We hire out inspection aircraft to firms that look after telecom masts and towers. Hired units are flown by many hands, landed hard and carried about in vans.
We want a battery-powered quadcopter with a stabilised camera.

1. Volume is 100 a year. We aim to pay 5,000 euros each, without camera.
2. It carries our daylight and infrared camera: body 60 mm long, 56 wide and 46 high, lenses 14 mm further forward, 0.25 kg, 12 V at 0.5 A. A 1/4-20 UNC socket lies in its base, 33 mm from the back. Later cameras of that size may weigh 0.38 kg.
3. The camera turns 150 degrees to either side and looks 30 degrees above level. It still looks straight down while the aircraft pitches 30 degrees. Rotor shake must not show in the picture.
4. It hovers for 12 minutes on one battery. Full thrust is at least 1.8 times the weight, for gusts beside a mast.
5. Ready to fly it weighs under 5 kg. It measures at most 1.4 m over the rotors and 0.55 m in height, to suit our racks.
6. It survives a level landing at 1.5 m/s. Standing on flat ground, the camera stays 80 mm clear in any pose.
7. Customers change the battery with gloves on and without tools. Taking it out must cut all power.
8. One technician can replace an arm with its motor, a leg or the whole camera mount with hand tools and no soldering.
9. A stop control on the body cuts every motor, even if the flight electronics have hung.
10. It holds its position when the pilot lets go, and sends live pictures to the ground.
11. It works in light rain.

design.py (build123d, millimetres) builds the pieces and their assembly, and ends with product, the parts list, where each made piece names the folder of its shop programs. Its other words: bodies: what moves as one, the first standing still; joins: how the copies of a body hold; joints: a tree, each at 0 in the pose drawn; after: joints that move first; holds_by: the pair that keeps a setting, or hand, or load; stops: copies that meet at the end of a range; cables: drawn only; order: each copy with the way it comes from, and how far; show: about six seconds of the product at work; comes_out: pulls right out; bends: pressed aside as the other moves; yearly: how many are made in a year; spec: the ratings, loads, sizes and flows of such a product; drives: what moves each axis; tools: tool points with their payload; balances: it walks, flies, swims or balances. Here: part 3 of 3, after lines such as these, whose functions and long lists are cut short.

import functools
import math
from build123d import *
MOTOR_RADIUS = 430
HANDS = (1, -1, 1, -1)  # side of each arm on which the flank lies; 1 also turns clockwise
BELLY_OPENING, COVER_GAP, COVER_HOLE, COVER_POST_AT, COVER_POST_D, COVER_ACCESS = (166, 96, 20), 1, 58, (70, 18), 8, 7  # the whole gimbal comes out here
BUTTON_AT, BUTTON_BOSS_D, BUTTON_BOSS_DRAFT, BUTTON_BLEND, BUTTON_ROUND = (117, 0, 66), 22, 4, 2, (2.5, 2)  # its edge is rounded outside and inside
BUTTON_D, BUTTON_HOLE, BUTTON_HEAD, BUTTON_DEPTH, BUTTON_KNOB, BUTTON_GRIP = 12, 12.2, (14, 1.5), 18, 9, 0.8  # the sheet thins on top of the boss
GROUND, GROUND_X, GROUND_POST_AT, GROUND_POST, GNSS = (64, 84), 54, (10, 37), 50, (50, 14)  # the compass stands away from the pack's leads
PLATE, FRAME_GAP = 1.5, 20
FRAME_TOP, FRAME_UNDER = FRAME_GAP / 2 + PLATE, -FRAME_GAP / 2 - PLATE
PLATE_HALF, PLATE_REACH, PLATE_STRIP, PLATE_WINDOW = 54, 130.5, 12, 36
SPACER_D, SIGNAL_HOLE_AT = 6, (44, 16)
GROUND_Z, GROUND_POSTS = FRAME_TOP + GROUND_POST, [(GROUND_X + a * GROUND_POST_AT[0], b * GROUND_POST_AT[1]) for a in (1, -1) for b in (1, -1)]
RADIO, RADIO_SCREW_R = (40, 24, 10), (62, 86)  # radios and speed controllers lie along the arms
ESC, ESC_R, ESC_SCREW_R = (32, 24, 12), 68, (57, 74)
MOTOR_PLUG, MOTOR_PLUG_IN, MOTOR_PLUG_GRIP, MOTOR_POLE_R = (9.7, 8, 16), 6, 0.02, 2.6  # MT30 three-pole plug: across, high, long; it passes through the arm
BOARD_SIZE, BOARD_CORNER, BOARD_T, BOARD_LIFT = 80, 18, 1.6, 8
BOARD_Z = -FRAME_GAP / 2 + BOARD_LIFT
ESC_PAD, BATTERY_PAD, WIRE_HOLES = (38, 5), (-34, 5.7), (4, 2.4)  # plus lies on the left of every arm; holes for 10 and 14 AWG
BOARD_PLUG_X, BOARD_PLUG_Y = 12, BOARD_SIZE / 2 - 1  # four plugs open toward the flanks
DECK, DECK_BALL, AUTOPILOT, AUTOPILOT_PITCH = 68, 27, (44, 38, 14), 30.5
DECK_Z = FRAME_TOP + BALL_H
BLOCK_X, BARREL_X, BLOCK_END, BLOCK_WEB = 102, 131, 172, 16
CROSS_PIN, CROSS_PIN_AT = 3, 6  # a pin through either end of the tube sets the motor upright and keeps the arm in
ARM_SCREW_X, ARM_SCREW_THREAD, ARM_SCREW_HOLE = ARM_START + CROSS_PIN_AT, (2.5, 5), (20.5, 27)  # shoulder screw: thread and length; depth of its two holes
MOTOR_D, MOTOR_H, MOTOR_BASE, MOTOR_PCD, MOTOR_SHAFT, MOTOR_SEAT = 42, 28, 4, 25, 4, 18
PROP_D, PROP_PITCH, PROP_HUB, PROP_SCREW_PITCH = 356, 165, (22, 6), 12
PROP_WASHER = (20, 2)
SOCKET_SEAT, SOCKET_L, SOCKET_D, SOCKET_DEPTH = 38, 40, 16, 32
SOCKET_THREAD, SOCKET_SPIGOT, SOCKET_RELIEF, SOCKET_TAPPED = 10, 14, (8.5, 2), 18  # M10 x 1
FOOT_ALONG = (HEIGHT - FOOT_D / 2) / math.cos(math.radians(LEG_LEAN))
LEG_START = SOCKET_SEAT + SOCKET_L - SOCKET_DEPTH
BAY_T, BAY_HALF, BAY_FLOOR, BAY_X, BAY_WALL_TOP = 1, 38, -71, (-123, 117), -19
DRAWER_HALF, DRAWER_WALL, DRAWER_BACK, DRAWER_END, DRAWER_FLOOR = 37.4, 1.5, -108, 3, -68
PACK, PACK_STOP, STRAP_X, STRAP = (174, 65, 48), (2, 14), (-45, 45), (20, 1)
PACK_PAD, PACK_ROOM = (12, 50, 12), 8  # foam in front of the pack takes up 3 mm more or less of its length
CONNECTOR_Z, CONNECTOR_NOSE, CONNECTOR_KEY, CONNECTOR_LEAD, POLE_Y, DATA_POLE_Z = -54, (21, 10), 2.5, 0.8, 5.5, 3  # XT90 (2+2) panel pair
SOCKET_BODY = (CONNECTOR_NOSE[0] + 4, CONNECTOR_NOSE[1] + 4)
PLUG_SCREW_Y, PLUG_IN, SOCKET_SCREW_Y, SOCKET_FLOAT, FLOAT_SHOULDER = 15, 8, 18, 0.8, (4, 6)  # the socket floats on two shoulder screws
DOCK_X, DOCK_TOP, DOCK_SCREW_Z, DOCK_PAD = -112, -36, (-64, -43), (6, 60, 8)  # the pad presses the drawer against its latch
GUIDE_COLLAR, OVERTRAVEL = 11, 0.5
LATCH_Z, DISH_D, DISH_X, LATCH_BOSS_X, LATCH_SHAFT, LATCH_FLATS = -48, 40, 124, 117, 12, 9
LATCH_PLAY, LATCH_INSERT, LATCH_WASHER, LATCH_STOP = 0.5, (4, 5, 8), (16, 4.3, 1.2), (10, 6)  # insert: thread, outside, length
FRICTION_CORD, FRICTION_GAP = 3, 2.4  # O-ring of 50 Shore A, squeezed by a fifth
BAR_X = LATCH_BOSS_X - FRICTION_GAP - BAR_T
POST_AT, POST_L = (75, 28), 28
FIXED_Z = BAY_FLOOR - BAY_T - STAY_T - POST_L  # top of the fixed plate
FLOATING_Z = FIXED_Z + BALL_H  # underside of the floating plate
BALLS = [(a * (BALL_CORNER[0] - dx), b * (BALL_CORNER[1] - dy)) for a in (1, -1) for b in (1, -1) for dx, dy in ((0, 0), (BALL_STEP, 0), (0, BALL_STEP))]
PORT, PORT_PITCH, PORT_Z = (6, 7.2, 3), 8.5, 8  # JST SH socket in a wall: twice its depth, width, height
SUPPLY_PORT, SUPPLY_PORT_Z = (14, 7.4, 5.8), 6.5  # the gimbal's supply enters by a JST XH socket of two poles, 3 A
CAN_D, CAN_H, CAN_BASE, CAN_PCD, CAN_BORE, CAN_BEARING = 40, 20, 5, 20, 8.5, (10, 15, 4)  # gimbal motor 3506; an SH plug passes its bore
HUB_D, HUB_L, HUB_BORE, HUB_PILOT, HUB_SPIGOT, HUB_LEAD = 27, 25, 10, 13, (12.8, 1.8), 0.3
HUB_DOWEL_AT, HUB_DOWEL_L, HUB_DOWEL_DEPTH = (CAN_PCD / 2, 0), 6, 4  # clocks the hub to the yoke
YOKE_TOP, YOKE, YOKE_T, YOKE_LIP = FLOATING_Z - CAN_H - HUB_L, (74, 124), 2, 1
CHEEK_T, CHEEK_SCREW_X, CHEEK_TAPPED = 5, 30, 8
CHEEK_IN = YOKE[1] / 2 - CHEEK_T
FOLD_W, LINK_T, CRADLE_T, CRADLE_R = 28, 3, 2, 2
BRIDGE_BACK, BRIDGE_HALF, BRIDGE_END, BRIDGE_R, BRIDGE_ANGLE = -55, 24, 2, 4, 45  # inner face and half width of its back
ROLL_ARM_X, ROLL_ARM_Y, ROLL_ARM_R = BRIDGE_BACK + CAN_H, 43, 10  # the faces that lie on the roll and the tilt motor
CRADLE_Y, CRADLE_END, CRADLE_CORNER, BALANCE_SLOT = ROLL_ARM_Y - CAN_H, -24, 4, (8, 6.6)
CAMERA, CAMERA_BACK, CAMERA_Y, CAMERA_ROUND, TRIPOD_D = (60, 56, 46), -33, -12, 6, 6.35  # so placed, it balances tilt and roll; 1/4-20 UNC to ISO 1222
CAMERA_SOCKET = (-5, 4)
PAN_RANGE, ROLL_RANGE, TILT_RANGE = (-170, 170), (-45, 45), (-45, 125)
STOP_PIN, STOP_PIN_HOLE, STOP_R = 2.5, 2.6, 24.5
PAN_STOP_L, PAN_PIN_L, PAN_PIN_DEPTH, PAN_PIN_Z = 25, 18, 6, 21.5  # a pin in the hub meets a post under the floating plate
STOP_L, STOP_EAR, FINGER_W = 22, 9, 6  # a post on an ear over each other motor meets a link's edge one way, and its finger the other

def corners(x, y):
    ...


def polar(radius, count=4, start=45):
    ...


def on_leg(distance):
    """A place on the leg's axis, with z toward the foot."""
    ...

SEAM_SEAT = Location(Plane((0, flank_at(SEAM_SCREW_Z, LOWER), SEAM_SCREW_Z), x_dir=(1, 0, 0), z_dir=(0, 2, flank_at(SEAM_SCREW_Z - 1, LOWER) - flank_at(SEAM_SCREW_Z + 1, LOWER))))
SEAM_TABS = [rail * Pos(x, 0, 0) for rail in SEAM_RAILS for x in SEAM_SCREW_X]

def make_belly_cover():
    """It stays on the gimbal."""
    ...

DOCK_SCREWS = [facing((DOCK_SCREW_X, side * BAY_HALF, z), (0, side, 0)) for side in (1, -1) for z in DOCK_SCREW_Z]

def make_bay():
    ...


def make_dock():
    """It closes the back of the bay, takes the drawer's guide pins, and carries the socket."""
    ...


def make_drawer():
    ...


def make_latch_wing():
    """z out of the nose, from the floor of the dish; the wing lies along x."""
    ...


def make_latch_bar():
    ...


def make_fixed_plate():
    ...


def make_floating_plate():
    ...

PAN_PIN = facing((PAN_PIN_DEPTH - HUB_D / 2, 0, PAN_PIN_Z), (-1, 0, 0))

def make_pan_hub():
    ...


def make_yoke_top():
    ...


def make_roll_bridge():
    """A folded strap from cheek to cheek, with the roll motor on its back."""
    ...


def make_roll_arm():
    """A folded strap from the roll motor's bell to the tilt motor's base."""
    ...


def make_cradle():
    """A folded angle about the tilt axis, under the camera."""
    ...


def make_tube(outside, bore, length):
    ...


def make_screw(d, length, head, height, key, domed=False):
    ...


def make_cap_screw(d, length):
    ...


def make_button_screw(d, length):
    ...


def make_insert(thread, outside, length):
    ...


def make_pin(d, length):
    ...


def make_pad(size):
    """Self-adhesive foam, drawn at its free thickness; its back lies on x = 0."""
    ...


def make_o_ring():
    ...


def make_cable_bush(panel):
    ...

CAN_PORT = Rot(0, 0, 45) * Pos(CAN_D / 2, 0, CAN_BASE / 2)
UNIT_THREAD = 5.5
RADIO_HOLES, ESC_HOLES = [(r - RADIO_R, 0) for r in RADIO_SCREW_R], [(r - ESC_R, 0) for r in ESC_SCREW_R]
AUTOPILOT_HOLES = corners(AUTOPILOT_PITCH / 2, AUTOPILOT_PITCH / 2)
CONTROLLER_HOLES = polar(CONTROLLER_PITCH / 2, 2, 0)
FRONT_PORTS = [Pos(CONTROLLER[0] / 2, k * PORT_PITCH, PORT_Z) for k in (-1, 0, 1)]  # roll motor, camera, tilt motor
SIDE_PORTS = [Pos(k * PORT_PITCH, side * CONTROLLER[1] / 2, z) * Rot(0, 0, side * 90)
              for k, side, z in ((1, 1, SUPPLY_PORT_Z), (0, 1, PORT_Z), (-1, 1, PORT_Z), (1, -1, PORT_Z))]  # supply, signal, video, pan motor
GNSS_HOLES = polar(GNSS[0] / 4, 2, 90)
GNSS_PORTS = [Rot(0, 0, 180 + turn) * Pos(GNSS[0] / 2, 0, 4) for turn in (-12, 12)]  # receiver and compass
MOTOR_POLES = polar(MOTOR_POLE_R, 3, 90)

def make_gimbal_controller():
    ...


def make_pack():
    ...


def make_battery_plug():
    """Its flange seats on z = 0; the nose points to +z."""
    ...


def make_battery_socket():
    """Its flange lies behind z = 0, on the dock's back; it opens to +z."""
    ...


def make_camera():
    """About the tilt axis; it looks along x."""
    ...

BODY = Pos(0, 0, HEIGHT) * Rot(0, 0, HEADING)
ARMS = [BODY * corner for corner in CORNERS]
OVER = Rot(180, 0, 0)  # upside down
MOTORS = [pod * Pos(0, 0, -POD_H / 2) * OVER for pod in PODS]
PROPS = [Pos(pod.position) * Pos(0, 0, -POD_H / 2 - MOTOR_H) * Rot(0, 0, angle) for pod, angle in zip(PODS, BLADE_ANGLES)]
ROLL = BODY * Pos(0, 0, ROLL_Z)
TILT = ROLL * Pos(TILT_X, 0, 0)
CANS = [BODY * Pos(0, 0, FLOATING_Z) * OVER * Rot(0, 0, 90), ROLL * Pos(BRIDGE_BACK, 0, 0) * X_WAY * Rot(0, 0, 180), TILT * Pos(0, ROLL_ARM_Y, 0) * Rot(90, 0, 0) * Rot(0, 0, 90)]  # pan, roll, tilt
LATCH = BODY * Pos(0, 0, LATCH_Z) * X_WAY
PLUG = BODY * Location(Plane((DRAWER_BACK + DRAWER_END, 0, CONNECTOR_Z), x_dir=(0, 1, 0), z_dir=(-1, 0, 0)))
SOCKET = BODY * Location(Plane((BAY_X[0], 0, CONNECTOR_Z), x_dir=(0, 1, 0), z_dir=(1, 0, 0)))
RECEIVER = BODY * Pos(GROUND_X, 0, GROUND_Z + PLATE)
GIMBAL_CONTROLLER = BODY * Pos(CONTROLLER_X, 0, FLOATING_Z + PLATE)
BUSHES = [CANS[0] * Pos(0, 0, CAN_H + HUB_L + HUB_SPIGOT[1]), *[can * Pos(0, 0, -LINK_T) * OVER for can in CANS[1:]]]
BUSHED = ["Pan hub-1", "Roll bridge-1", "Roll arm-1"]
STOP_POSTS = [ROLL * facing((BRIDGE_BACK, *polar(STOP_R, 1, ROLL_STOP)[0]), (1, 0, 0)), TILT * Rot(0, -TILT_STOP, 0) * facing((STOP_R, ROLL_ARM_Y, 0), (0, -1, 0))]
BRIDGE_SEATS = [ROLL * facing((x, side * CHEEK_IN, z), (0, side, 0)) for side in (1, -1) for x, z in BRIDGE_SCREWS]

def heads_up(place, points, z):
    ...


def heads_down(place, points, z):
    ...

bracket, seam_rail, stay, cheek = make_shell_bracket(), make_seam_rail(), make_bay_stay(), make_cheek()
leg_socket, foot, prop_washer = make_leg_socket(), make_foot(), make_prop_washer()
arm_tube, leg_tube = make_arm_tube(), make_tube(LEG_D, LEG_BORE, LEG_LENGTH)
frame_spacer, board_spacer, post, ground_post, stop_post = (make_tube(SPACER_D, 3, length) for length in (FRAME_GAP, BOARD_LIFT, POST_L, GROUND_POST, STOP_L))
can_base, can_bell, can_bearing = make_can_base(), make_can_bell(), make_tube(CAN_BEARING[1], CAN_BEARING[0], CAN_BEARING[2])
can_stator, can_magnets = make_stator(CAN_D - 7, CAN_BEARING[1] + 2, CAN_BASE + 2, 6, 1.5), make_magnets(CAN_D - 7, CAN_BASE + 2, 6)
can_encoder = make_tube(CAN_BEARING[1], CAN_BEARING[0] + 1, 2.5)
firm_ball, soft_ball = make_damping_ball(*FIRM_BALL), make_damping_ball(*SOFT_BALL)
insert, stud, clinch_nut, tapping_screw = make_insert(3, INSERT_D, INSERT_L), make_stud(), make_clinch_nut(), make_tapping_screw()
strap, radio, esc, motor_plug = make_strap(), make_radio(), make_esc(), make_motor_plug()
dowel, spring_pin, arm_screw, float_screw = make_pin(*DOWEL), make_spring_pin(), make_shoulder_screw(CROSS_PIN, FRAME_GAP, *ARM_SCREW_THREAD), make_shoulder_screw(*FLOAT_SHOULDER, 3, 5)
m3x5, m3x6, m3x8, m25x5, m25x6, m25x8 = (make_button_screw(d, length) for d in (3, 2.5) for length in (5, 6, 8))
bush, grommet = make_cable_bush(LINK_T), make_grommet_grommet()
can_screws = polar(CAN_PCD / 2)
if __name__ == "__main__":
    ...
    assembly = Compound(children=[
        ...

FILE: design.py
        *[place * Pos(0, 0, -PROP_HUB[1]) * OVER * prop_washer for place in PROPS],  # Propeller washer
        *[at * make_button_screw(3, 12) for place in PROPS for at in heads_down(place, polar(PROP_SCREW_PITCH / 2, 2, 0), -PROP_HUB[1] - PROP_WASHER[1])],  # Propeller screw
        *[arm * on_leg(SOCKET_SEAT) * leg_socket for arm in ARMS],  # Leg socket
        *[arm * on_leg(LEG_START) * leg_tube for arm in ARMS],  # Leg tube
        *[arm * on_leg(FOOT_ALONG) * OVER * foot for arm in ARMS],  # Foot
        BODY * make_bay(),  # Battery bay-1
        *[BODY * Pos(side * POST_AT[0], 0, 0) * stay for side in (1, -1)],  # Bay stay
        BODY * make_dock(),  # Battery dock-1
        *[BODY * place * Pos(0, 0, BAY_T) * tapping_screw for place in DOCK_SCREWS],  # Dock screw
        BODY * Pos(DOCK_X, 0, DOCK_TOP - 1 - DOCK_PAD[2] / 2) * make_pad(DOCK_PAD),  # Dock pad-1
        SOCKET * make_battery_socket(),  # Battery socket-1
        *[at * float_screw for at in heads_down(SOCKET, polar(SOCKET_SCREW_Y, 2, 0), -FLOAT_SHOULDER[1])],  # Socket screw
        BODY * make_drawer(),  # Battery drawer-1
        PLUG * make_battery_plug(),  # Battery plug-1
        *[at * m3x8 for at in heads_up(PLUG, polar(PLUG_SCREW_Y, 2, 0), DRAWER_END)],  # Plug screw
        BODY * Pos(PACK[0] / 2 + PACK_ROOM, 0, DRAWER_FLOOR + 1 + PACK_PAD[2] / 2) * Rot(0, 0, 180) * make_pad(PACK_PAD),  # Pack pad-1
        BODY * Pos(0, 0, DRAWER_FLOOR) * make_pack(),  # Battery pack-1
        *[BODY * Pos(x, 0, DRAWER_FLOOR) * strap for x in STRAP_X],  # Battery strap
        LATCH * Pos(0, 0, DISH_X) * make_latch_wing(),  # Latch wing-1
        LATCH * Pos(0, 0, LATCH_BOSS_X - FRICTION_GAP / 2) * make_o_ring(),  # Friction ring-1
        LATCH * Pos(0, 0, BAR_X) * make_latch_bar(),  # Latch bar-1
        LATCH * Pos(0, 0, BAR_X) * OVER * make_insert(*LATCH_INSERT),  # Latch insert-1
        LATCH * Pos(0, 0, BAR_X) * OVER * make_tube(*LATCH_WASHER),  # Latch washer-1
        LATCH * Pos(0, 0, BAR_X - LATCH_WASHER[2]) * OVER * make_button_screw(4, 8),  # Latch screw-1
        *[at * stud for at in heads_down(BODY, corners(*POST_AT), BAY_FLOOR)],  # Clinch stud
        *[at * post for at in heads_up(BODY, corners(*POST_AT), FIXED_Z)],  # Isolator post
        BODY * Pos(0, 0, FIXED_Z - PLATE) * make_fixed_plate(),  # Fixed plate-1
        *[at * m3x6 for at in heads_down(BODY, corners(*POST_AT), FIXED_Z - PLATE)],  # Post screw
        BODY * make_belly_cover(),  # Belly cover-1
        *[at * tapping_screw for at in heads_up(BODY, corners(*COVER_POST_AT), FIXED_Z)],  # Cover screw
        *[at * firm_ball for at in heads_up(BODY, BALLS, FIXED_Z)],  # Gimbal damper
        BODY * Pos(0, 0, FLOATING_Z) * make_floating_plate(),  # Floating plate-1
        GIMBAL_CONTROLLER * make_gimbal_controller(),  # Gimbal controller-1
        *[at * m3x6 for at in heads_down(GIMBAL_CONTROLLER, CONTROLLER_HOLES, -PLATE)],  # Gimbal controller screw
        *[place * can_base for place in CANS],  # Gimbal motor base
        *[place * can_stator for place in CANS],  # Gimbal motor stator
        *[place * Pos(0, 0, 0.5) * can_encoder for place in CANS],  # Gimbal encoder
        *[place * Pos(0, 0, z) * can_bearing for place in CANS for z in (4, CAN_H - 9)],  # Gimbal motor bearing
        *[place * can_bell for place in CANS],  # Gimbal motor bell
        *[place * can_magnets for place in CANS],  # Gimbal motor magnets
        *[at * m25x5 for at in heads_down(CANS[0], can_screws, -PLATE)],  # Pan motor screw
        BODY * Pos(0, 0, YOKE_TOP) * make_pan_hub(),  # Pan hub-1
        BODY * Pos(0, 0, YOKE_TOP - YOKE_T) * make_yoke_top(),  # Yoke top-1
        *[at * make_cap_screw(2.5, 30) for at in heads_up(CANS[0], can_screws, CAN_H + HUB_L + YOKE_T)],  # Hub screw
        BODY * Pos(*HUB_DOWEL_AT, YOKE_TOP + HUB_DOWEL_DEPTH - HUB_DOWEL_L) * make_pin(STOP_PIN, HUB_DOWEL_L),  # Hub dowel-1
        *[ROLL * Pos(0, y, 0) * Rot(90, 0, 0) * cheek for y in (CHEEK_IN + CHEEK_T, -CHEEK_IN)],  # Yoke cheek
        *[at * m25x8 for at in heads_up(BODY, corners(CHEEK_SCREW_X, CHEEK_IN + CHEEK_T / 2), YOKE_TOP)],  # Cheek screw
        ROLL * make_roll_bridge(),  # Roll bridge-1
        *[place * Pos(0, 0, -LINK_T) * OVER * clinch_nut for place in BRIDGE_SEATS],  # Clinch nut
        *[place * Pos(0, 0, CHEEK_T) * make_button_screw(3, 10) for place in BRIDGE_SEATS],  # Bridge screw
        *[at * m25x6 for at in heads_down(CANS[1], can_screws, -LINK_T)],  # Roll motor screw
        ROLL * make_roll_arm(),  # Roll arm-1
        *[at * m25x6 for at in heads_up(CANS[1], can_screws, CAN_H + LINK_T)],  # Roll arm screw
        *[at * m25x6 for at in heads_down(CANS[2], can_screws, -LINK_T)],  # Tilt motor screw
        TILT * make_cradle(),  # Camera cradle-1
        *[at * m25x5 for at in heads_up(CANS[2], can_screws, CAN_H + CRADLE_T)],  # Cradle screw
        BODY * Pos(STOP_R, 0, FLOATING_Z - PAN_STOP_L) * make_tube(SPACER_D, 3, PAN_STOP_L),  # Pan stop-1
        BODY * Pos(STOP_R, 0, FLOATING_Z + PLATE) * m3x6,  # Pan stop screw-1
        BODY * Pos(0, 0, YOKE_TOP) * PAN_PIN * make_pin(STOP_PIN, PAN_PIN_L),  # Pan pin-1
        STOP_POSTS[0] * stop_post,  # Roll stop-1
        STOP_POSTS[1] * stop_post,  # Tilt stop-1
        *[place * Pos(0, 0, -LINK_T) * OVER * m3x8 for place in STOP_POSTS],  # Stop screw
        *[place * bush for place in BUSHES],  # Cable bush
        CANS[0] * Pos(0, 0, -PLATE) * OVER * make_cable_bush(PLATE),  # Plate bush-1
        *[at * grommet for at in heads_up(BODY, corners(*SIGNAL_HOLE_AT), FRAME_TOP)],  # Grommet
        TILT * make_camera(),  # Camera-1
        TILT * Pos(0, CAMERA_Y, -CAMERA[2] / 2 - CRADLE_T) * OVER * make_screw(TRIPOD_D, 7, 12, 3, 4, domed=True),  # Camera screw-1
    ])


# ---------------------------------------------------------------- product

def copies(piece, *numbers):
    return [f"{piece}-{n}" for n in numbers]


def run(piece, count, first=1):
    return copies(piece, *range(first, first + count))


def spot(place, x=0, y=0, z=0):
    return [round(v, 3) for v in (place * Pos(x, y, z)).position]


def way(place, x=0, y=0, z=0):
    return [round(v, 5) for v in ((place * Pos(x, y, z)).position - place.position).normalized()]


def made(material, finish, **more):
    return {"material": material, "finish": finish, **more}


def bought(name, material, finish, grams, **more):
    return {"bought": name, "material": material, "finish": finish, "grams": grams, **more}


def tapped(points, start, end, d=3, pitch=0.5):
    return [{"male": False, "d": d, "pitch": pitch, "from": [x, y, start], "to": [x, y, end]} for x, y in points]


def spacer(length, grams):
    return bought(f"aluminium round spacer M3 x {length}, threaded, outside 6", "aluminium", "plain aluminium", grams, threads=tapped([(0, 0)], 0, length))


def shoulder_screw(d, shoulder, thread, length, pitch, grams):
    return bought(f"shoulder screw {d} x {shoulder}, M{thread}", "stainless steel 304", "stainless steel", grams,
                  threads=[{"male": True, "d": thread, "pitch": pitch, "from": [0, 0, -shoulder - 1], "to": [0, 0, -shoulder - length]}])


def unit(name, finish, grams, holes):
    return bought(name, "aluminium", finish, grams, threads=tapped(holes, 0, UNIT_THREAD))


AL, SHEET, BLACK, PALE = "aluminium 6061-T6", "aluminium 5052-H32", "black anodised", "#deded8 paint"
MOTOR = "brushless outrunner motor 3512, 400 KV, 22 A, shaft 4"
CAN = "hollow-shaft brushless gimbal motor 3506 with magnetic encoder, 12 V, 0.1 N m at 1 A, 1.5 A peak"
SOCKET_MOUTH, SOCKET_FLOOR = (spot(on_leg(SOCKET_SEAT - depth)) for depth in (0, SOCKET_TAPPED - 2))
MADE = {
    "Lower shell": made("ABS", PALE), "Upper shell": made("ABS", PALE), "Grille": made("PA12", "black plastic"),
    "Shell bracket": made("PA12", "white plastic"), "Seam rail": made("PA12", "white plastic"), "Belly cover": made("PA12", PALE),
    "Ground plane": made(AL, "plain aluminium"), "Lower plate": made(AL, BLACK), "Upper plate": made(AL, BLACK), "Avionics deck": made(AL, BLACK),
    "Left arm block": made(AL, BLACK), "Right arm block": made(AL, BLACK), "Power board": made("FR4", "green"),
    "Stop ring": made(AL, "grey anodised"), "Tube plug": made("acetal (POM)", "black plastic"), "Motor pod": made(AL, BLACK), "Pod lid": made("PA12", "black plastic"),
    "Propeller washer": made(AL, BLACK), "Foot": made("rubber CR", "dark grey rubber"),
    "Leg socket": made("aluminium 7075-T6", PALE, threads=[{"male": True, "d": SOCKET_THREAD, "pitch": 1, "from": [0, 0, -SOCKET_RELIEF[1]], "to": [0, 0, -SOCKET_SPIGOT]}]),
    "Battery bay": made(SHEET, "plain aluminium"), "Battery drawer": made("PA12", "black plastic"), "Latch wing": made("PA12", "grey plastic"), "Latch bar": made(AL, "plain aluminium"),
    "Fixed plate": made(AL, BLACK), "Floating plate": made(AL, BLACK), "Pan hub": made(AL, BLACK), "Yoke top": made(AL, BLACK),
    "Yoke cheek": made(AL, PALE), "Roll bridge": made(SHEET, BLACK), "Roll arm": made(SHEET, BLACK), "Camera cradle": made(SHEET, BLACK),
    "Bay stay": made(SHEET, "plain aluminium"), "Battery dock": made("PA12", "white plastic"),
}
for block in ("Left arm block", "Right arm block"):
    MADE[block]["threads"] = [{"male": False, "d": SOCKET_THREAD, "pitch": 1, "from": SOCKET_MOUTH, "to": SOCKET_FLOOR}]
STANDARD = {
    "INSERT M3x4": ["Insert"], "STUD M3x10": ["Clinch stud"], "CLINCH M3": ["Clinch nut"], "INSERT M4x8": ["Latch insert"], "ORING 12x3": ["Friction ring"],
    "ISO2338 2.5x18": ["Pan pin"], "ISO2338 2.5x6": ["Hub dowel"], "ISO2338 3x6": ["Block dowel"],
}

# Machine screws, studs and leg sockets go in with medium threadlocker; the seam screws, which touch the ABS, have a nylon patch
SCREWS = {
    "ISO7380 M3x6": ["Shell screw", "Seam screw", "Ground plane screw", "Receiver screw", "Lower block screw", "Upper block screw", "Spacer screw",
                     "Radio screw", "Flight controller screw", "Post screw", "Gimbal controller screw", "Pan stop screw"],
    "ISO7380 M3x5": ["Board screw"], "ISO7380 M3x8": ["Bay screw", "Stay screw", "Plug screw", "Stop screw"], "ISO7380 M3x10": ["Bridge screw"], "ISO7380 M3x12": ["Propeller screw"],
    "ISO7380 M3x16": ["Speed controller screw"], "ISO7380 M4x8": ["Latch screw"], "TAPPING 2.9x9.5": ["Dock screw", "Cover screw"],
    "ISO7380 M2.5x5": ["Lid screw", "Pan motor screw", "Cradle screw"], "ISO7380 M2.5x6": ["Roll motor screw", "Roll arm screw", "Tilt motor screw"], "ISO7380 M2.5x8": ["Cheek screw"],
    "ISO4762 M3x6": ["Motor screw"], "ISO4762 M3x12": ["Clamp screw"], "ISO4762 M2.5x12": ["Collar screw"], "ISO4762 M2.5x30": ["Hub screw"],
}
BOUGHT = {
    "Arm tube": bought("roll-wrapped carbon fibre tube 16 x 14, ground and lacquered to h9, cut to length and cross-drilled", "carbon fibre", "black plastic", 19),
    "Leg tube": bought("pultruded carbon fibre tube 8 x 4, ground to h9, cut to length", "carbon fibre", "black plastic", 25),
    "Motor base": bought(MOTOR, "aluminium 7075", BLACK, 15, threads=tapped(polar(MOTOR_PCD / 2), 0, MOTOR_BASE)),
    "Motor stator": bought(MOTOR, "copper on silicon steel", "copper", 49),
    "Motor bearing": bought(MOTOR, "bearing steel", "steel", 1.7),
    "Motor bell": bought(MOTOR, "aluminium and steel", BLACK, 25, threads=tapped(polar(PROP_SCREW_PITCH / 2, 2, 0), MOTOR_H, MOTOR_H - 5)),
    "Motor magnets": bought(MOTOR, "neodymium", "nickel", 14),
    "Motor clip": bought(MOTOR, "spring steel", "steel", 0.1),
    "Clockwise propeller": bought("carbon propeller 14 x 6.5, clockwise", "carbon fibre", "black plastic", 19),
    "Anticlockwise propeller": bought("carbon propeller 14 x 6.5, anticlockwise", "carbon fibre", "black plastic", 19),
    "Gimbal motor base": bought(CAN, "aluminium", BLACK, 12, threads=tapped(polar(CAN_PCD / 2), 0, 4, 2.5, 0.45)),
    "Gimbal motor stator": bought(CAN, "copper on silicon steel", "copper", 24),
    "Gimbal encoder": bought(CAN, "FR4", "green", 1),
    "Gimbal motor bearing": bought(CAN, "bearing steel", "steel", 1.8),
    "Gimbal motor bell": bought(CAN, "aluminium and steel", BLACK, 17, threads=tapped(polar(CAN_PCD / 2), CAN_H, CAN_H - 4, 2.5, 0.45)),
    "Gimbal motor magnets": bought(CAN, "neodymium", "nickel", 6),
    "Speed controller": bought("brushless speed controller 6S 40 A with MT30 motor socket and bidirectional DShot", "aluminium", "#2a4f9a anodised", 26),
    "Motor plug": bought("MT30 three-pole plug, 30 A", "PA6", "yellow plastic", 2),
    "Flight controller": unit("autopilot with inertial sensors and barometer, 5 V 0.5 A", "orange plastic", 35, AUTOPILOT_HOLES),
    "Command radio": unit("command and telemetry radio 868 MHz with aerial, 5 V 0.8 A", "grey anodised", 22, RADIO_HOLES),
    "Video transmitter": unit("video transmitter 5.8 GHz with aerial, 12 V 0.4 A", "grey anodised", 24, RADIO_HOLES),
    "Satellite receiver": unit("GNSS receiver with patch aerial and compass, 5 V 0.1 A", "white plastic", 30, GNSS_HOLES),
    "Gimbal controller": unit("three-axis brushless gimbal controller with encoder inputs and JST XH supply socket, 12 V 3 A", "red anodised", 18, CONTROLLER_HOLES),
    "Camera": bought("daylight and infrared camera with inertial sensor, 12 V 0.5 A", "aluminium", "black paint", 250,
                     threads=tapped([(0, CAMERA_Y)], -CAMERA[2] / 2, 7 - CAMERA[2] / 2, TRIPOD_D, 1.27)),
    "Camera screw": bought("camera screw 1/4-20 UNC x 7", "stainless steel 304", "stainless steel", 3, threads=[{"male": True, "d": TRIPOD_D, "pitch": 1.27, "from": [0, 0, 0], "to": [0, 0, -7]}]),
    "Battery pack": bought("smart lithium polymer pack 6S 22.2 V 8000 mAh 25C with 125 A fuse, balancing protection board, thermistor and SMBus lead", "lithium polymer", "#31343a plastic", 1130),
    "Pack pad": bought("self-adhesive EPDM foam pad 50 x 12 x 12", "foam", "black rubber", 0.9),
    "Dock pad": bought("self-adhesive EPDM foam pad 60 x 8 x 6", "foam", "black rubber", 0.4),
    "Battery strap": bought("hook-and-loop battery strap 20 x 300", "fabric", "red fabric", 4, flexible=True),
    "Battery plug": bought("XT90 (2+2) anti-spark panel plug, 90 A, with two data contacts", "PA6", "yellow plastic", 9, threads=tapped(polar(PLUG_SCREW_Y, 2, 0), 0, -5.5)),
    "Battery socket": bought("XT90 (2+2) floating panel receptacle, 90 A, with two data contacts", "PA6", "yellow plastic", 12),
    "Stop button": bought("panel push button 12 mm, latching, flush, 2 A", "stainless steel 304", "stainless steel", 5.8, threads=[{"male": True, "d": BUTTON_D, "pitch": 0.75, "from": [0, 0, 0], "to": [0, 0, -12]}]),
    "Button nut": bought("panel nut M12 x 0.75", "brass", "nickel", 1.1, threads=tapped([(0, 0)], 0, 3, BUTTON_D, 0.75)),
    "Deck damper": bought("thin-walled autopilot damping ball 16 x 12, 30 Shore A, 0.55 N/mm", "silicone", "black rubber", 0.8),
    "Gimbal damper": bought("thin-walled gimbal damping ball 14 x 12, 30 Shore A, 1.7 N/mm", "silicone", "black rubber", 1),
    "Frame spacer": spacer(FRAME_GAP, 1.2), "Board spacer": spacer(BOARD_LIFT, 0.5), "Isolator post": spacer(POST_L, 1.7), "Receiver post": spacer(GROUND_POST, 3),
    "Pan stop": spacer(PAN_STOP_L, 1.5), "Roll stop": spacer(STOP_L, 1.3), "Tilt stop": spacer(STOP_L, 1.3),
    "Cable bush": bought("flanged nylon cable bush for a 10 mm hole, 3 long", "PA6", "black plastic", 0.1),
    "Plate bush": bought("flanged nylon cable bush for a 10 mm hole, 1.5 long", "PA6", "black plastic", 0.1),
    "Grommet": bought("rubber grommet for an 8 mm hole, 8 x 5, 1.5 mm panel", "rubber", "black rubber", 0.5, flexible=True),
    "Latch washer": bought("mudguard washer 4.3 x 16 x 1.2", "stainless steel 304", "stainless steel", 1.8),
    "Arm screw": shoulder_screw(CROSS_PIN, FRAME_GAP, *ARM_SCREW_THREAD, 0.45, 1.6),
    "Socket screw": shoulder_screw(*FLOAT_SHOULDER, 3, 5, 0.5, 1.6),
    "Pod pin": bought("slotted spring pin ISO 8752 3 x 20, heavy duty, 6.32 kN", "spring steel", "oiled spring steel", 0.66, flexible=True),
}


def rotor(n):
    propeller = f"{'Clockwise' if n % 2 else 'Anticlockwise'} propeller-{(n + 1) // 2}"
    return [f"Motor bell-{n}", f"Motor magnets-{n}", f"Motor clip-{n}", propeller, f"Propeller washer-{n}", *run("Propeller screw", 2, 2 * n - 1)]


def motor(n):
    return [f"Motor base-{n}", f"Motor stator-{n}", *run("Motor bearing", 2, 2 * n - 1), *rotor(n)[:3]]


def can_fixed(n):
    return [f"Gimbal motor base-{n}", f"Gimbal motor stator-{n}", f"Gimbal encoder-{n}", *run("Gimbal motor bearing", 2, 2 * n - 1)]


def can_moving(n):
    return [f"Gimbal motor bell-{n}", f"Gimbal motor magnets-{n}"]


def block(n):
    return f"{'Left' if n % 2 else 'Right'} arm block-{(n + 1) // 2}"


def put(names, origin=None, travel=30, **more):
    return {"put": [names] if isinstance(names, str) else names, **({"from": origin, "travel": travel} if origin else {}), **more}


def group(name, steps, origin, travel):
    return [{"group": name, "steps": steps}, put("@" + name, origin, travel)]


ABOVE, BELOW, FORE, AFT = [0, 0, 1], [0, 0, -1], way(BODY, x=1), way(BODY, x=-1)
FAR_SIDE, NEAR_SIDE = way(BODY, y=1), way(BODY, y=-1)
SEAM_WAYS = [way(BODY * place * SEAM_SEAT, z=1) for place in SEAM_TABS[::3]]


def moved(place, x=0, y=0, z=0):
    return [round(v, 3) for v in (place * Pos(x, y, z)).position - place.position]


def block_steps(n):
    return group(f"block {n}", [put(block(n)), put(run("Block dowel", 2, 4 * n - 3), BELOW), put(run("Block dowel", 2, 4 * n - 1), ABOVE)], ABOVE, 50)


def arm_steps(n):
    """The motor's plug goes ahead of its arm through the block."""
    arm = ARMS[n - 1]
    inward, outward, side = way(arm, x=-1), way(arm, x=1), way(arm, y=1)
    pod_steps = [put(f"Motor pod-{n}"), put(motor(n), BELOW), put(run("Motor screw", 4, 4 * n - 3), ABOVE), put(f"Pod lid-{n}", ABOVE), put(run("Lid screw", 2, 2 * n - 1), ABOVE)]
    steps = [put(f"Arm tube-{n}"), put(f"Stop ring-{2 * n - 1}", inward, 50), put(f"Stop ring-{2 * n}", outward, 50), put(f"Tube plug-{2 * n - 1}", inward, 40), put(f"Tube plug-{2 * n}", outward, 40),
             *group(f"pod {n}", pod_steps, outward, 50), put(f"Pod pin-{n}", side), put(run("Collar screw", 2, 2 * n - 1), side)]
    plug = put(f"Motor plug-{n}", path=[moved(arm, x=MOTOR_PLUG_IN + 1), moved(arm, z=(FRAME_GAP - ESC[2]) / 2), moved(arm, x=120)])
    return [plug, *group(f"arm {n}", steps, outward, 60), put(f"Arm screw-{n}", ABOVE), put(run("Clamp screw", 2, 2 * n - 1), ABOVE)]


def leg_steps(n):
    down_leg = way(ARMS[n - 1] * on_leg(0), z=1)
    return group(f"leg {n}", [put(f"Leg socket-{n}"), put(f"Leg tube-{n}", down_leg, 40), put(f"Foot-{n}", down_leg)], down_leg, 50)


FOUR = (1, 2, 3, 4)
INSERTED = run("Shell bracket", 4) + 3 * ["Seam rail-1"] + 3 * ["Seam rail-2"] + 2 * ["Battery dock-1"]
DOCK_STEPS = [put("Battery dock-1"), put(run("Insert", 2, 11), AFT), put("Dock pad-1", FORE), put("Battery socket-1", AFT), put(run("Socket screw", 2), AFT)]
# The gimbal is built, wired and tried on the bench, and goes in or out through the belly as one, by four screws and three plugs.
GIMBAL_STEPS = [
    put("Floating plate-1"), put("Plate bush-1", ABOVE), put(can_fixed(1) + can_moving(1), BELOW), put(run("Pan motor screw", 4), ABOVE), put("Gimbal controller-1", ABOVE), put(run("Gimbal controller screw", 2), BELOW),
    put("Pan stop-1", BELOW), put("Pan stop screw-1", ABOVE), put(run("Gimbal damper", 12), BELOW), put("Fixed plate-1", BELOW), put("Belly cover-1", BELOW), put(run("Cover screw", 4), ABOVE),
    *group("yoke", [
        put("Yoke top-1"), put(run("Yoke cheek", 2), BELOW), put(run("Cheek screw", 4), ABOVE),
        *group("hub", [put("Pan hub-1"), put("Pan pin-1", AFT), put("Hub dowel-1", BELOW)], ABOVE, 30), put("Cable bush-1", BELOW)], BELOW, 50),
    put(run("Hub screw", 4), BELOW),
    *group("camera head", [
        put("Roll bridge-1"), put(run("Clinch nut", 2, 9), NEAR_SIDE, 10), put(run("Clinch nut", 2, 11), FAR_SIDE, 10), put("Roll stop-1", FORE), put("Stop screw-1", AFT), put("Cable bush-2", AFT),
        *group("roll drive", [
            put("Roll arm-1"), put("Tilt stop-1", NEAR_SIDE), put("Stop screw-2", FAR_SIDE), put("Cable bush-3", FAR_SIDE), put(can_fixed(2) + can_moving(2), AFT), put(run("Roll arm screw", 4), FORE),
            *group("tilt drive", [put(can_fixed(3) + can_moving(3)), put("Camera cradle-1", NEAR_SIDE), put(run("Cradle screw", 4), NEAR_SIDE)], NEAR_SIDE, 60), put(run("Tilt motor screw", 4), FAR_SIDE)], FORE, 70),
        put(run("Roll motor screw", 4), AFT)], BELOW, 70),
    put(run("Bridge screw", 2), FAR_SIDE), put(run("Bridge screw", 2, 3), NEAR_SIDE), put("Camera-1", FORE, 80), put("Camera screw-1", BELOW),
]
# The screws under the arm blocks are tightened once the upper plate sits on all eight of its dowels.
ORDER = [
    put("Lower plate-1"), put(run("Clinch nut", 8), BELOW), *[step for n in FOUR for step in block_steps(n)], put(run("Lower block screw", 4), BELOW),
    put(run("Board spacer", 4), ABOVE), put(run("Board screw", 4), BELOW), put("Power board-1", ABOVE), put(run("Board screw", 4, 5), ABOVE),
    put(run("Speed controller", 4), ABOVE), put(run("Speed controller screw", 8), ABOVE), put(run("Frame spacer", 8), ABOVE), put(run("Spacer screw", 2), BELOW),
    *group("bay", [put("Battery bay-1"), put(run("Clinch stud", 4), ABOVE), *group("dock", DOCK_STEPS, AFT, 30), put(run("Dock screw", 2), FAR_SIDE), put(run("Dock screw", 2, 3), NEAR_SIDE)], BELOW, 40),
    put(run("Bay screw", 6), BELOW), put(run("Bay stay", 2), BELOW, 70), put(run("Stay screw", 4), BELOW), put(run("Isolator post", 4), BELOW),
    *group("avionics", [
        put("Upper plate-1"), put(run("Grommet", 4), ABOVE), put(["Video transmitter-1", "Command radio-1"], ABOVE), put(run("Radio screw", 4), BELOW),
        put(run("Receiver post", 4), ABOVE), put(run("Ground plane screw", 4), BELOW), put(run("Deck damper", 4), ABOVE),
        *group("deck", [put("Avionics deck-1"), put("Flight controller-1", ABOVE), put(run("Flight controller screw", 4), BELOW)], ABOVE, 50)], ABOVE, 40),
    put(run("Upper block screw", 8) + run("Spacer screw", 8, 3), ABOVE),
    *group("receiver", [put("Ground plane-1"), put("Satellite receiver-1", ABOVE), put(run("Receiver screw", 2), BELOW)], ABOVE, 30), put(run("Ground plane screw", 4, 5), ABOVE),
    *group("tub", [put("Lower shell-1"), put(run("Shell bracket", 4), ABOVE), put(run("Insert", 4), ABOVE)], BELOW, 130), put(run("Shell screw", 4), ABOVE),
    *[step for n in FOUR for step in arm_steps(n)],
    *[step for n in FOUR for step in leg_steps(n)],
    *group("gimbal", GIMBAL_STEPS, BELOW, 60), put(run("Post screw", 4), BELOW),
    *group("battery", [put("Battery drawer-1"), put("Battery plug-1", path=[moved(BODY, x=16), [0, 0, 60]]), put(run("Plug screw", 2), AFT), put("Pack pad-1", ABOVE, 60), put("Battery pack-1", ABOVE, 60),
                       put(run("Battery strap", 2), in_place="wound")], FORE, 270),
    put("Friction ring-1", ABOVE, 80), put("Latch bar-1", ABOVE, 90), *group("wing", [put("Latch wing-1"), put("Latch insert-1", AFT)], FORE, 30),
    put("Latch washer-1", path=[moved(BODY, x=-2), [0, 0, 80]]), put("Latch screw-1", path=[moved(BODY, x=-9), [0, 0, 80]]),
    *[step for n, outward in enumerate(SEAM_WAYS, 1) for step in (
        *group(f"rail {n}", [put(f"Seam rail-{n}"), put(run("Insert", 3, 3 * n + 2), outward)], ABOVE, 30), put(run("Seam screw", 3, 3 * n - 2), outward))],
    *group("canopy", [put("Upper shell-1"), put("Grille-1", AFT), put("Stop button-1", ABOVE), put("Button nut-1", path=[[0, 0, -24], moved(BODY, x=-40)])], ABOVE, 90),
    *[put(parts, BELOW) for n in FOUR for parts in (rotor(n)[3], rotor(n)[4], rotor(n)[5:])],
]


def lead(d, colour, *stations):
    """A cable through stations: body, place, point and direction there."""
    return {"d": d, "finish": colour + " rubber", "through": [[body, spot(place, *point), way(place, *along)] for body, place, point, along in stations]}


def fixed(d, colour, place, *stations):
    return lead(d, colour, *[("frame", place, point, along) for point, along in stations])


def cores(d, shift, colours, *stations):
    """Cores that run side by side."""
    return [fixed(d, colour, BODY * Pos(Vector(shift) * (1.04 * d * ((len(colours) - 1) / 2 - k))), *stations) for k, colour in enumerate(colours)]


POLES = ((1, "red"), (-1, "black"))
SUPPLY, SUPPLY_AND_DATA = ("red", "black"), ("red", "black", "white")
PX, NX, PY, NY, PZ, NZ = (1, 0, 0), (-1, 0, 0), (0, 1, 0), (0, -1, 0), (0, 0, 1), (0, 0, -1)
BOARD_TOP, SOCKET_TOP, RADIO_TOP = BOARD_Z + BOARD_T, DECK_Z + PLATE + AUTOPILOT[2] + 3, FRAME_TOP + RADIO[2] + 3
LEAD_Z, CONTROLLER_Z, UNDER_YOKE = BOARD_TOP + 2.5, FLOATING_Z + PLATE + PORT_Z, YOKE_TOP - YOKE_T - 4.5
QUADRANT = 2.7  # the phases pass either cross pin so far from the tube's axis


def into(body, port):
    return body, port, (-PORT[0] / 2, 0, 0), NX


def out_of(port):
    return "frame", GIMBAL_CONTROLLER * port, (-PORT[0] / 2, 0, 0), PX


def off_board(x, side, deep=0):
    """From a contact so deep in a plug at the board's edge, out past the plates."""
    return [((x, side * (BOARD_PLUG_Y - deep), LEAD_Z), (0, side, 0)), ((x, side * (PLATE_HALF - 2), LEAD_Z), (0, side, 0))]


def through_pan(k):
    """From the gimbal controller down the hollow pan shaft, and aft under the yoke."""
    y = 2 * k
    return [out_of(FRONT_PORTS[k + 1]), ("frame", BODY, (-20, k * PORT_PITCH, CONTROLLER_Z), PX), ("frame", BODY, (-7, y, CONTROLLER_Z), PX), ("frame", BODY, (0, y, FLOATING_Z), NZ),
            ("yoke", BODY, (0, y, UNDER_YOKE + 7), NZ), ("yoke", BODY, (-7, y, UNDER_YOKE), NX), ("yoke", BODY, (-30, y, UNDER_YOKE), NX)]


def through_roll(y, z):
    """On behind the bridge, in by the hollow roll shaft, and along the roll arm."""
    behind, front = BRIDGE_BACK - LINK_T - 7, ROLL_ARM_X + LINK_T + 4.5
    return [("yoke", ROLL, (behind, y, 36), NZ), ("yoke", ROLL, (behind, y, z + 7), NZ), ("yoke", ROLL, (behind + 7, y, z), PX),
            ("roll arm", ROLL, (front - 6.5, y, z), PX), ("roll arm", ROLL, (front, y + 6.5, z), PY), ("roll arm", ROLL, (front, 20, z + 3), (0, 1, 0.3))]


def down_the_flank(x, y, port):
    """Past the battery bay to the gimbal controller, with a loop that lets the gimbal hang under the belly while it is unplugged."""
    end = (BODY.inverse() * GIMBAL_CONTROLLER * port).position
    return [((x, y, -14), NZ), ((x + 20, y, -32), PX), ((x + 38, y, -48), NZ), ((x + 20, y, -64), NX), ((end.X + 14, y - 8, CONTROLLER_Z + 5), (-1, -0.6, -0.3)), ((end.X, end.Y + 12, end.Z), NY), (tuple(end), NY)]


def phase(arm, colour, pole, quadrant, end):
    (y, z), back = (QUADRANT * sign for sign in quadrant), ESC_R + ESC[0] / 2 - MOTOR_PLUG_IN + MOTOR_PLUG[2]
    return fixed(2.2, colour, arm, ((back, pole[0], pole[1] + (ESC[2] - FRAME_GAP) / 2), PX), ((BLOCK_X + 1 + 12 * (z > 0), y, z), PX), ((MOTOR_RADIUS + end[0] - z - 11, y, z), PX),
                 ((MOTOR_RADIUS + end[0], end[1], -11), NZ), ((MOTOR_RADIUS + end[0], end[1], -15), NZ))


# Supply rails:
#   22.2 V, 70 A by the flight controller's cap, 88 A without it: pack, XT90 pair (the isolator), paired 10 AWG leads, shunts and the stop switch (three MOSFETs) on the power board; 14 AWG to each 40 A speed controller;
#     an MT30 plug and three 18 AWG phases to each 22 A motor.
#   5 V, 3 A: converter on the power board, ahead of the stop switch, to the flight controller; through it to the command radio and the satellite receiver.
#   12 V, 3 A: converter on the power board, behind the stop switch, to the video transmitter and the gimbal controller; through this to the three gimbal motors, their encoders and the camera.
#     The controller limits its motors to 2 A from the rail in all; camera and transmitter take 0.9 A.
# Signals (white) of the flight controller: current and voltage from the power board; cell voltages and temperature from the pack, by the XT90's data contacts; each speed controller;
#   the command radio; the satellite receiver and its compass; the gimbal controller. Video (yellow): camera to gimbal controller to video transmitter.
# The stop button holds the stop switch on. Pressed, or with a broken lead, it takes the supply from all seven motors, whatever the flight controller does. The rotors have no brake or encoder.
# A signal lead with its return, and a gimbal motor's phases with its encoder's cores, are each drawn as one cable
CABLES = [
    *[lead(d, colour, ("drawer", BODY, (-PACK[0] / 2, y, z), NX), ("drawer", BODY, (DRAWER_BACK + DRAWER_END + 8, y, z), NX))
      for d, colour, y, z in ((5, "red", POLE_Y, CONNECTOR_Z), (5, "black", -POLE_Y, CONNECTOR_Z), (1.5, "white", 0, CONNECTOR_Z + DATA_POLE_Z))],
    *[fixed(5, colour, BODY, ((BAY_X[0] - 8.5, s * POLE_Y, CONNECTOR_Z + SOCKET_BODY[1] / 2), PZ), ((BAY_X[0] - 8.5, s * 2.6, -20), PZ), ((BAY_X[0] + 13, s * 2.6, LEAD_Z), PX), ((-70, s * 2.6, LEAD_Z), PX),
            ((-50, s * BATTERY_PAD[1], LEAD_Z), PX), ((BATTERY_PAD[0], s * BATTERY_PAD[1], LEAD_Z), PX)) for s, colour in POLES],
    fixed(1.5, "white", BODY, ((BAY_X[0] - 3, 0, CONNECTOR_Z + SOCKET_BODY[1] / 2), PZ), ((BAY_X[0] - 3, 8, -22), PZ), ((-100, 8, 14), (1, 0, 0.7)), ((-30, 4.5, SOCKET_TOP + 11), PX), ((-17, 4.5, SOCKET_TOP), NZ)),
    *[fixed(3.2, colour, arm, ((ESC_PAD[0], s * ESC_PAD[1], BOARD_TOP + 1.6), PX), ((ESC_PAD[0] + 6, s * ESC_PAD[1], BOARD_TOP + 1.6), PX), ((ESC_R - ESC[0] / 2, s * ESC_PAD[1], BOARD_TOP + 0.6), PX))
      for arm in ARMS for s, colour in POLES],
    *[phase(arm, *core) for arm in ARMS for core in zip(("yellow", "red", "black"), MOTOR_POLES, ((1, 1), (-1, -1), (1, -1)), ((-13.5, 0), (-17, -QUADRANT), (-17, QUADRANT)))],
    *[lead(1.5, "white", ("frame", arm, (ESC_R - ESC[0] / 2, 0, 0), NX), ("frame", arm, (45.5, -4 * hand, 4.8), (-0.6, -hand, 0.6)), ("frame", arm, (42.4, -14 * hand, 5), (0, -hand, 0)),
           ("frame", BODY, (a * SIGNAL_HOLE_AT[0], b * SIGNAL_HOLE_AT[1], FRAME_TOP), PZ), ("frame", BODY, (a * 43, b * 16, SOCKET_TOP), PZ), ("frame", BODY, (a * 30, b * 15, SOCKET_TOP + 11), (-a, 0, 0)),
           ("frame", BODY, (a * 17, b * 13.5, SOCKET_TOP), NZ)) for arm, hand, (a, b) in zip(ARMS, HANDS, corners(1, 1))],
    # The flight controller's supply lead has six cores, from pin 1: 5 V twice, current and voltage, return twice; each pair is drawn as one
    *cores(1.5, NX, ("red", "white", "black"), *off_board(-BOARD_PLUG_X, -1), ((-BOARD_PLUG_X, -62, 12), PZ), ((-4, -30, SOCKET_TOP + 12), PY), ((0, -13.5, SOCKET_TOP), NZ)),
    *cores(1.3, PX, SUPPLY, *off_board(-BOARD_PLUG_X, 1), ((-BOARD_PLUG_X - 2, 61, 12), PZ), ((-28, 53, 38), (-0.8, -0.6, 0)), ((-38, 45.5, RADIO_TOP), NZ)),
    *cores(1.5, (1, -1, 0), SUPPLY, *off_board(BOARD_PLUG_X, 1, 7), *down_the_flank(BOARD_PLUG_X - 2, 60, SIDE_PORTS[0] * Pos(1 - SUPPLY_PORT[0] / 2, 0, 0))),
    fixed(1.5, "white", BODY, ((0, 13.5, SOCKET_TOP), PZ), ((0, 28, SOCKET_TOP + 12), PY), ((2, 63, 22), NZ), *down_the_flank(2, 63, SIDE_PORTS[1])),
    fixed(1.6, "yellow", BODY, ((-45, 38.5, RADIO_TOP), PZ), ((-36, 50, 44), (0.8, 1, 0)), ((-6, 66, 22), NZ), *down_the_flank(-6, 66, SIDE_PORTS[2])),
    *cores(1.3, (0.7, -0.7, 0), SUPPLY_AND_DATA, ((-17, -4.5, SOCKET_TOP), PZ), ((-26, -16, SOCKET_TOP + 17), (-0.6, -1, 0)), ((-40, -40, 38), (-0.1, -0.2, -1)), ((-41.7, -41.7, RADIO_TOP), NZ)),
    *[lead(1.3, colour, ("frame", BODY, (17, side * 4.5 + y, SOCKET_TOP), PZ), ("frame", BODY, (12, side * 7 + y, GROUND_Z - 2), PZ), ("frame", RECEIVER * port, (5, -y, 0), NX), ("frame", RECEIVER * port, (-PORT[0] / 2, -y, 0), NX))
      for side, port, colour, y in ((1, GNSS_PORTS[0], "red", 1.4), (1, GNSS_PORTS[0], "black", 0), (1, GNSS_PORTS[0], "white", -1.4), (-1, GNSS_PORTS[1], "white", 0))],
    *[fixed(1.2, colour, BODY, *off_board(BOARD_PLUG_X + 0.7 * s, -1), ((BOARD_PLUG_X + 2 + 0.7 * s, -62, 12), PZ), ((30, -84 + s, 36), (1, -0.4, 0)), ((84 - s, -58 + s, 36), (1, 1, 0)), ((106, 2.5 * s - 3, 38), (1, 0.7, 0)),
            ((BUTTON_AT[0], 2.5 * s, BUTTON_AT[2] - BUTTON_DEPTH - 5), PZ)) for s, colour in POLES],  # this loop lets the upper shell be lifted to unplug it
    lead(1.6, "black", out_of(SIDE_PORTS[3]), ("frame", BODY, (-30, -23, CONTROLLER_Z), (0.5, -1, 0)), ("frame", BODY, (-23, -32, FLOATING_Z + 2), (0.2, 0, -1)),
         ("frame", BODY, (-20.5, -25, FLOATING_Z - 4), (0.3, 1, 0)), ("frame", CANS[0] * CAN_PORT, (1, 0, 0), NX), into("frame", CANS[0] * CAN_PORT)),
    lead(1.6, "black", *through_pan(-1), ("yoke", ROLL, (BRIDGE_BACK + CAN_BASE / 2, -24, 36), NZ), ("yoke", CANS[1] * CAN_PORT, (4, 0, 0), NX), into("yoke", CANS[1] * CAN_PORT)),
    lead(1.6, "black", *through_pan(1), *through_roll(1.5, 1), ("roll arm", ROLL, (-18, 37, 19), (1, 0.5, 0.4)), ("roll arm", CANS[2] * CAN_PORT, (4, 0, 0), NX), into("roll arm", CANS[2] * CAN_PORT)),
    lead(1.6, "black", *through_pan(0), *through_roll(-0.5, -1), ("roll arm", ROLL, (-21, 36, 15), (0.7, 1, 0.5)), ("roll arm", ROLL, (-11, 46, 16.5), (1, 0.6, -0.3)), ("roll arm", ROLL, (0, 50, 9), (1, 0.3, -0.9)),
         ("roll arm", TILT, (-6, 52, 2), (1, 0, -0.6)), ("roll arm", TILT, (0, ROLL_ARM_Y + 2, 0), NY), ("camera", TILT, (0, CRADLE_Y + 1, -1), NY), ("camera", TILT, (0, CRADLE_Y - 5, 6), PZ),
         ("camera", TILT, (-2, CRADLE_Y - 5, CAMERA[2] / 2), PZ), ("camera", TILT, (-4, 11, CAMERA[2] / 2 + 8), NY), ("camera", TILT, (*CAMERA_SOCKET, CAMERA[2] / 2 - 1), NZ)),
]

product = {
    "name": "Inspection quadcopter",
    "yearly": 100,
    "pieces": {
        **{name: {"folder": name.lower().replace(" ", "_"), **entry} for name, entry in MADE.items()},
        **{name: {"bought": size} for size, names in STANDARD.items() for name in names},
        **{name: {"bought": size, "finish": "stainless steel"} for size, names in SCREWS.items() for name in names},
        **BOUGHT,
    },
    "bodies": {
        "frame": ["Lower plate-1"],
        **{f"rotor {n}": rotor(n) for n in FOUR},
        "yoke": [*can_moving(1), "Pan hub-1", "Hub dowel-1", "Pan pin-1", "Yoke top-1", *run("Hub screw", 4), *run("Yoke cheek", 2), *run("Cheek screw", 4), "Roll bridge-1", *run("Clinch nut", 4, 9),
                 *run("Bridge screw", 4), *can_fixed(2), *run("Roll motor screw", 4), *run("Cable bush", 2), "Roll stop-1", "Stop screw-1"],
        "roll arm": [*can_moving(2), "Roll arm-1", *run("Roll arm screw", 4), *can_fixed(3), *run("Tilt motor screw", 4), "Cable bush-3", "Tilt stop-1", "Stop screw-2"],
        "camera": [*can_moving(3), "Camera cradle-1", *run("Cradle screw", 4), "Camera-1", "Camera screw-1"],
        "drawer": ["Battery drawer-1", "Battery plug-1", *run("Plug screw", 2), "Battery pack-1", "Pack pad-1", *run("Battery strap", 2)],
        "latch": ["Latch wing-1", "Friction ring-1", "Latch bar-1", "Latch washer-1", "Latch screw-1", "Latch insert-1"],
    },
    "joins": [
        *[[bracket, "Lower shell-1", "glue"] for bracket in run("Shell bracket", 4)], *[[piece, "Upper shell-1", "glue"] for piece in [*run("Seam rail", 2), "Grille-1"]],
        *[[f"Insert-{n}", piece, "press"] for n, piece in enumerate(INSERTED, 1)], ["Latch insert-1", "Latch wing-1", "press"],  # the knurled inserts are melted in
        *[[stud, "Battery bay-1", "press"] for stud in run("Clinch stud", 4)],
        *[[nut, "Lower plate-1", "press"] for nut in run("Clinch nut", 8)], *[[nut, "Roll bridge-1", "press"] for nut in run("Clinch nut", 4, 9)],
        *[[dowel, block(n), "press"] for n in FOUR for dowel in run("Block dowel", 4, 4 * n - 3)],
        *[[f"Pod pin-{n}", f"Motor pod-{n}", "press"] for n in FOUR],
        *[[f"Motor plug-{n}", f"Speed controller-{n}", "press"] for n in FOUR],  # its sprung contacts hold it
        ["Pan pin-1", "Pan hub-1", "glue"], ["Hub dowel-1", "Pan hub-1", "glue"], ["Dock pad-1", "Battery dock-1", "glue"], ["Pack pad-1", "Battery drawer-1", "glue"],
        *[[f"Arm tube-{n}", holder, "clamp"] for n in FOUR for holder in (block(n), f"Motor pod-{n}")],
        *[[f"Stop ring-{k}", f"Arm tube-{(k + 1) // 2}", "glue"] for k in range(1, 9)],
        *[[f"Leg tube-{n}", f"{piece}-{n}", "glue"] for n in FOUR for piece in ("Leg socket", "Foot")],
        *[[ball, plate, "snap"] for ball in run("Gimbal damper", 12) for plate in ("Fixed plate-1", "Floating plate-1")],
        *[[ball, plate, "snap"] for ball in run("Deck damper", 4) for plate in ("Upper plate-1", "Avionics deck-1")],
        *[[strap, piece, "tie"] for strap in run("Battery strap", 2) for piece in ("Battery pack-1", "Battery drawer-1")],  # closed by hook and loop
        ["Plate bush-1", "Floating plate-1", "glue"],
        *[[f"Cable bush-{n}", piece, "glue"] for n, piece in enumerate(BUSHED, 1)],
        *[[grommet, "Upper plate-1", "snap"] for grommet in run("Grommet", 4)],
    ],
    "joints": [
        *[{"name": f"rotor {n}", "type": "hinge", "on": "frame", "moves": f"rotor {n}", "at": spot(MOTORS[n - 1], z=MOTOR_H / 2), "axis": ABOVE} for n in FOUR],
        {"name": "pan", "type": "hinge", "on": "frame", "moves": "yoke", "at": spot(CANS[0], z=CAN_H / 2), "axis": ABOVE, "range": list(PAN_RANGE)},
        {"name": "roll", "type": "hinge", "on": "yoke", "moves": "roll arm", "at": spot(CANS[1], z=CAN_H / 2), "axis": FORE, "range": list(ROLL_RANGE)},
        {"name": "tilt", "type": "hinge", "on": "roll arm", "moves": "camera", "at": spot(CANS[2], z=CAN_H / 2), "axis": FAR_SIDE, "range": list(TILT_RANGE)},
        {"name": "drawer", "type": "slide", "on": "frame", "moves": "drawer", "at": spot(BODY, z=BAY_FLOOR), "axis": FORE, "range": [-OVERTRAVEL, 265], "comes_out": True, "after": {"latch": 90}},
        {"name": "latch", "type": "hinge", "on": "drawer", "moves": "latch", "at": spot(LATCH, z=DISH_X - 3), "axis": FORE, "range": [0, 90], "holds_by": ["Friction ring-1", "Battery drawer-1"]},
    ],
    "stops": [
        {"joint": "drawer", "at": -OVERTRAVEL, "between": ["Battery drawer-1", "Battery dock-1"]},
        *[{"joint": "latch", "at": angle, "between": ["Latch bar-1", "Battery drawer-1"]} for angle in (0, 90)],
        *[{"joint": "pan", "at": angle, "between": ["Pan pin-1", "Pan stop-1"]} for angle in PAN_RANGE],
        *[{"joint": "roll", "at": angle, "between": ["Roll arm-1", "Roll stop-1"]} for angle in ROLL_RANGE],
        *[{"joint": "tilt", "at": angle, "between": ["Camera cradle-1", "Tilt stop-1"]} for angle in TILT_RANGE],
    ],
    "bends": [["Dock pad-1", "Battery drawer-1"]],
    "drives": [
        *[{"joint": f"rotor {n}", "by": [f"Motor base-{n}", f"Motor bell-{n}"], "rated": 0.36, "peak": 0.52, "speed": 7400 * 6, "brake": False} for n in FOUR],
        *[{"joint": name, "by": [f"Gimbal motor base-{n}", f"Gimbal motor bell-{n}"], "rated": 0.1, "peak": 0.15, "speed": 90, "brake": False} for n, name in enumerate(("pan", "roll", "tilt"), 1)],
    ],
    "tools": [{"on": "Camera-1", "at": spot(TILT, y=CAMERA_Y), "payload_kg": 0.13}],
    "balances": True,
    "cables": CABLES,
    "order": ORDER,
    "show": [
        {"move": {**{f"rotor {n}": -HANDS[n - 1] * 1080 * (k + 1) for n in FOUR}, "pan": pan, "tilt": tilt, "roll": roll}, "seconds": 1.5, "steady": True}
        for k, (pan, tilt, roll) in enumerate(((-90, -25, 0), (-45, 30, 25), (90, 90, -25), (0, 0, 0)))
    ],
    "spec": {
        "grams": 4000, "volts": 22.2,
        "loads": [{"on": "Motor pod-1", "newtons": 24, "way": ABOVE}],  # a rotor's full thrust
    },
}
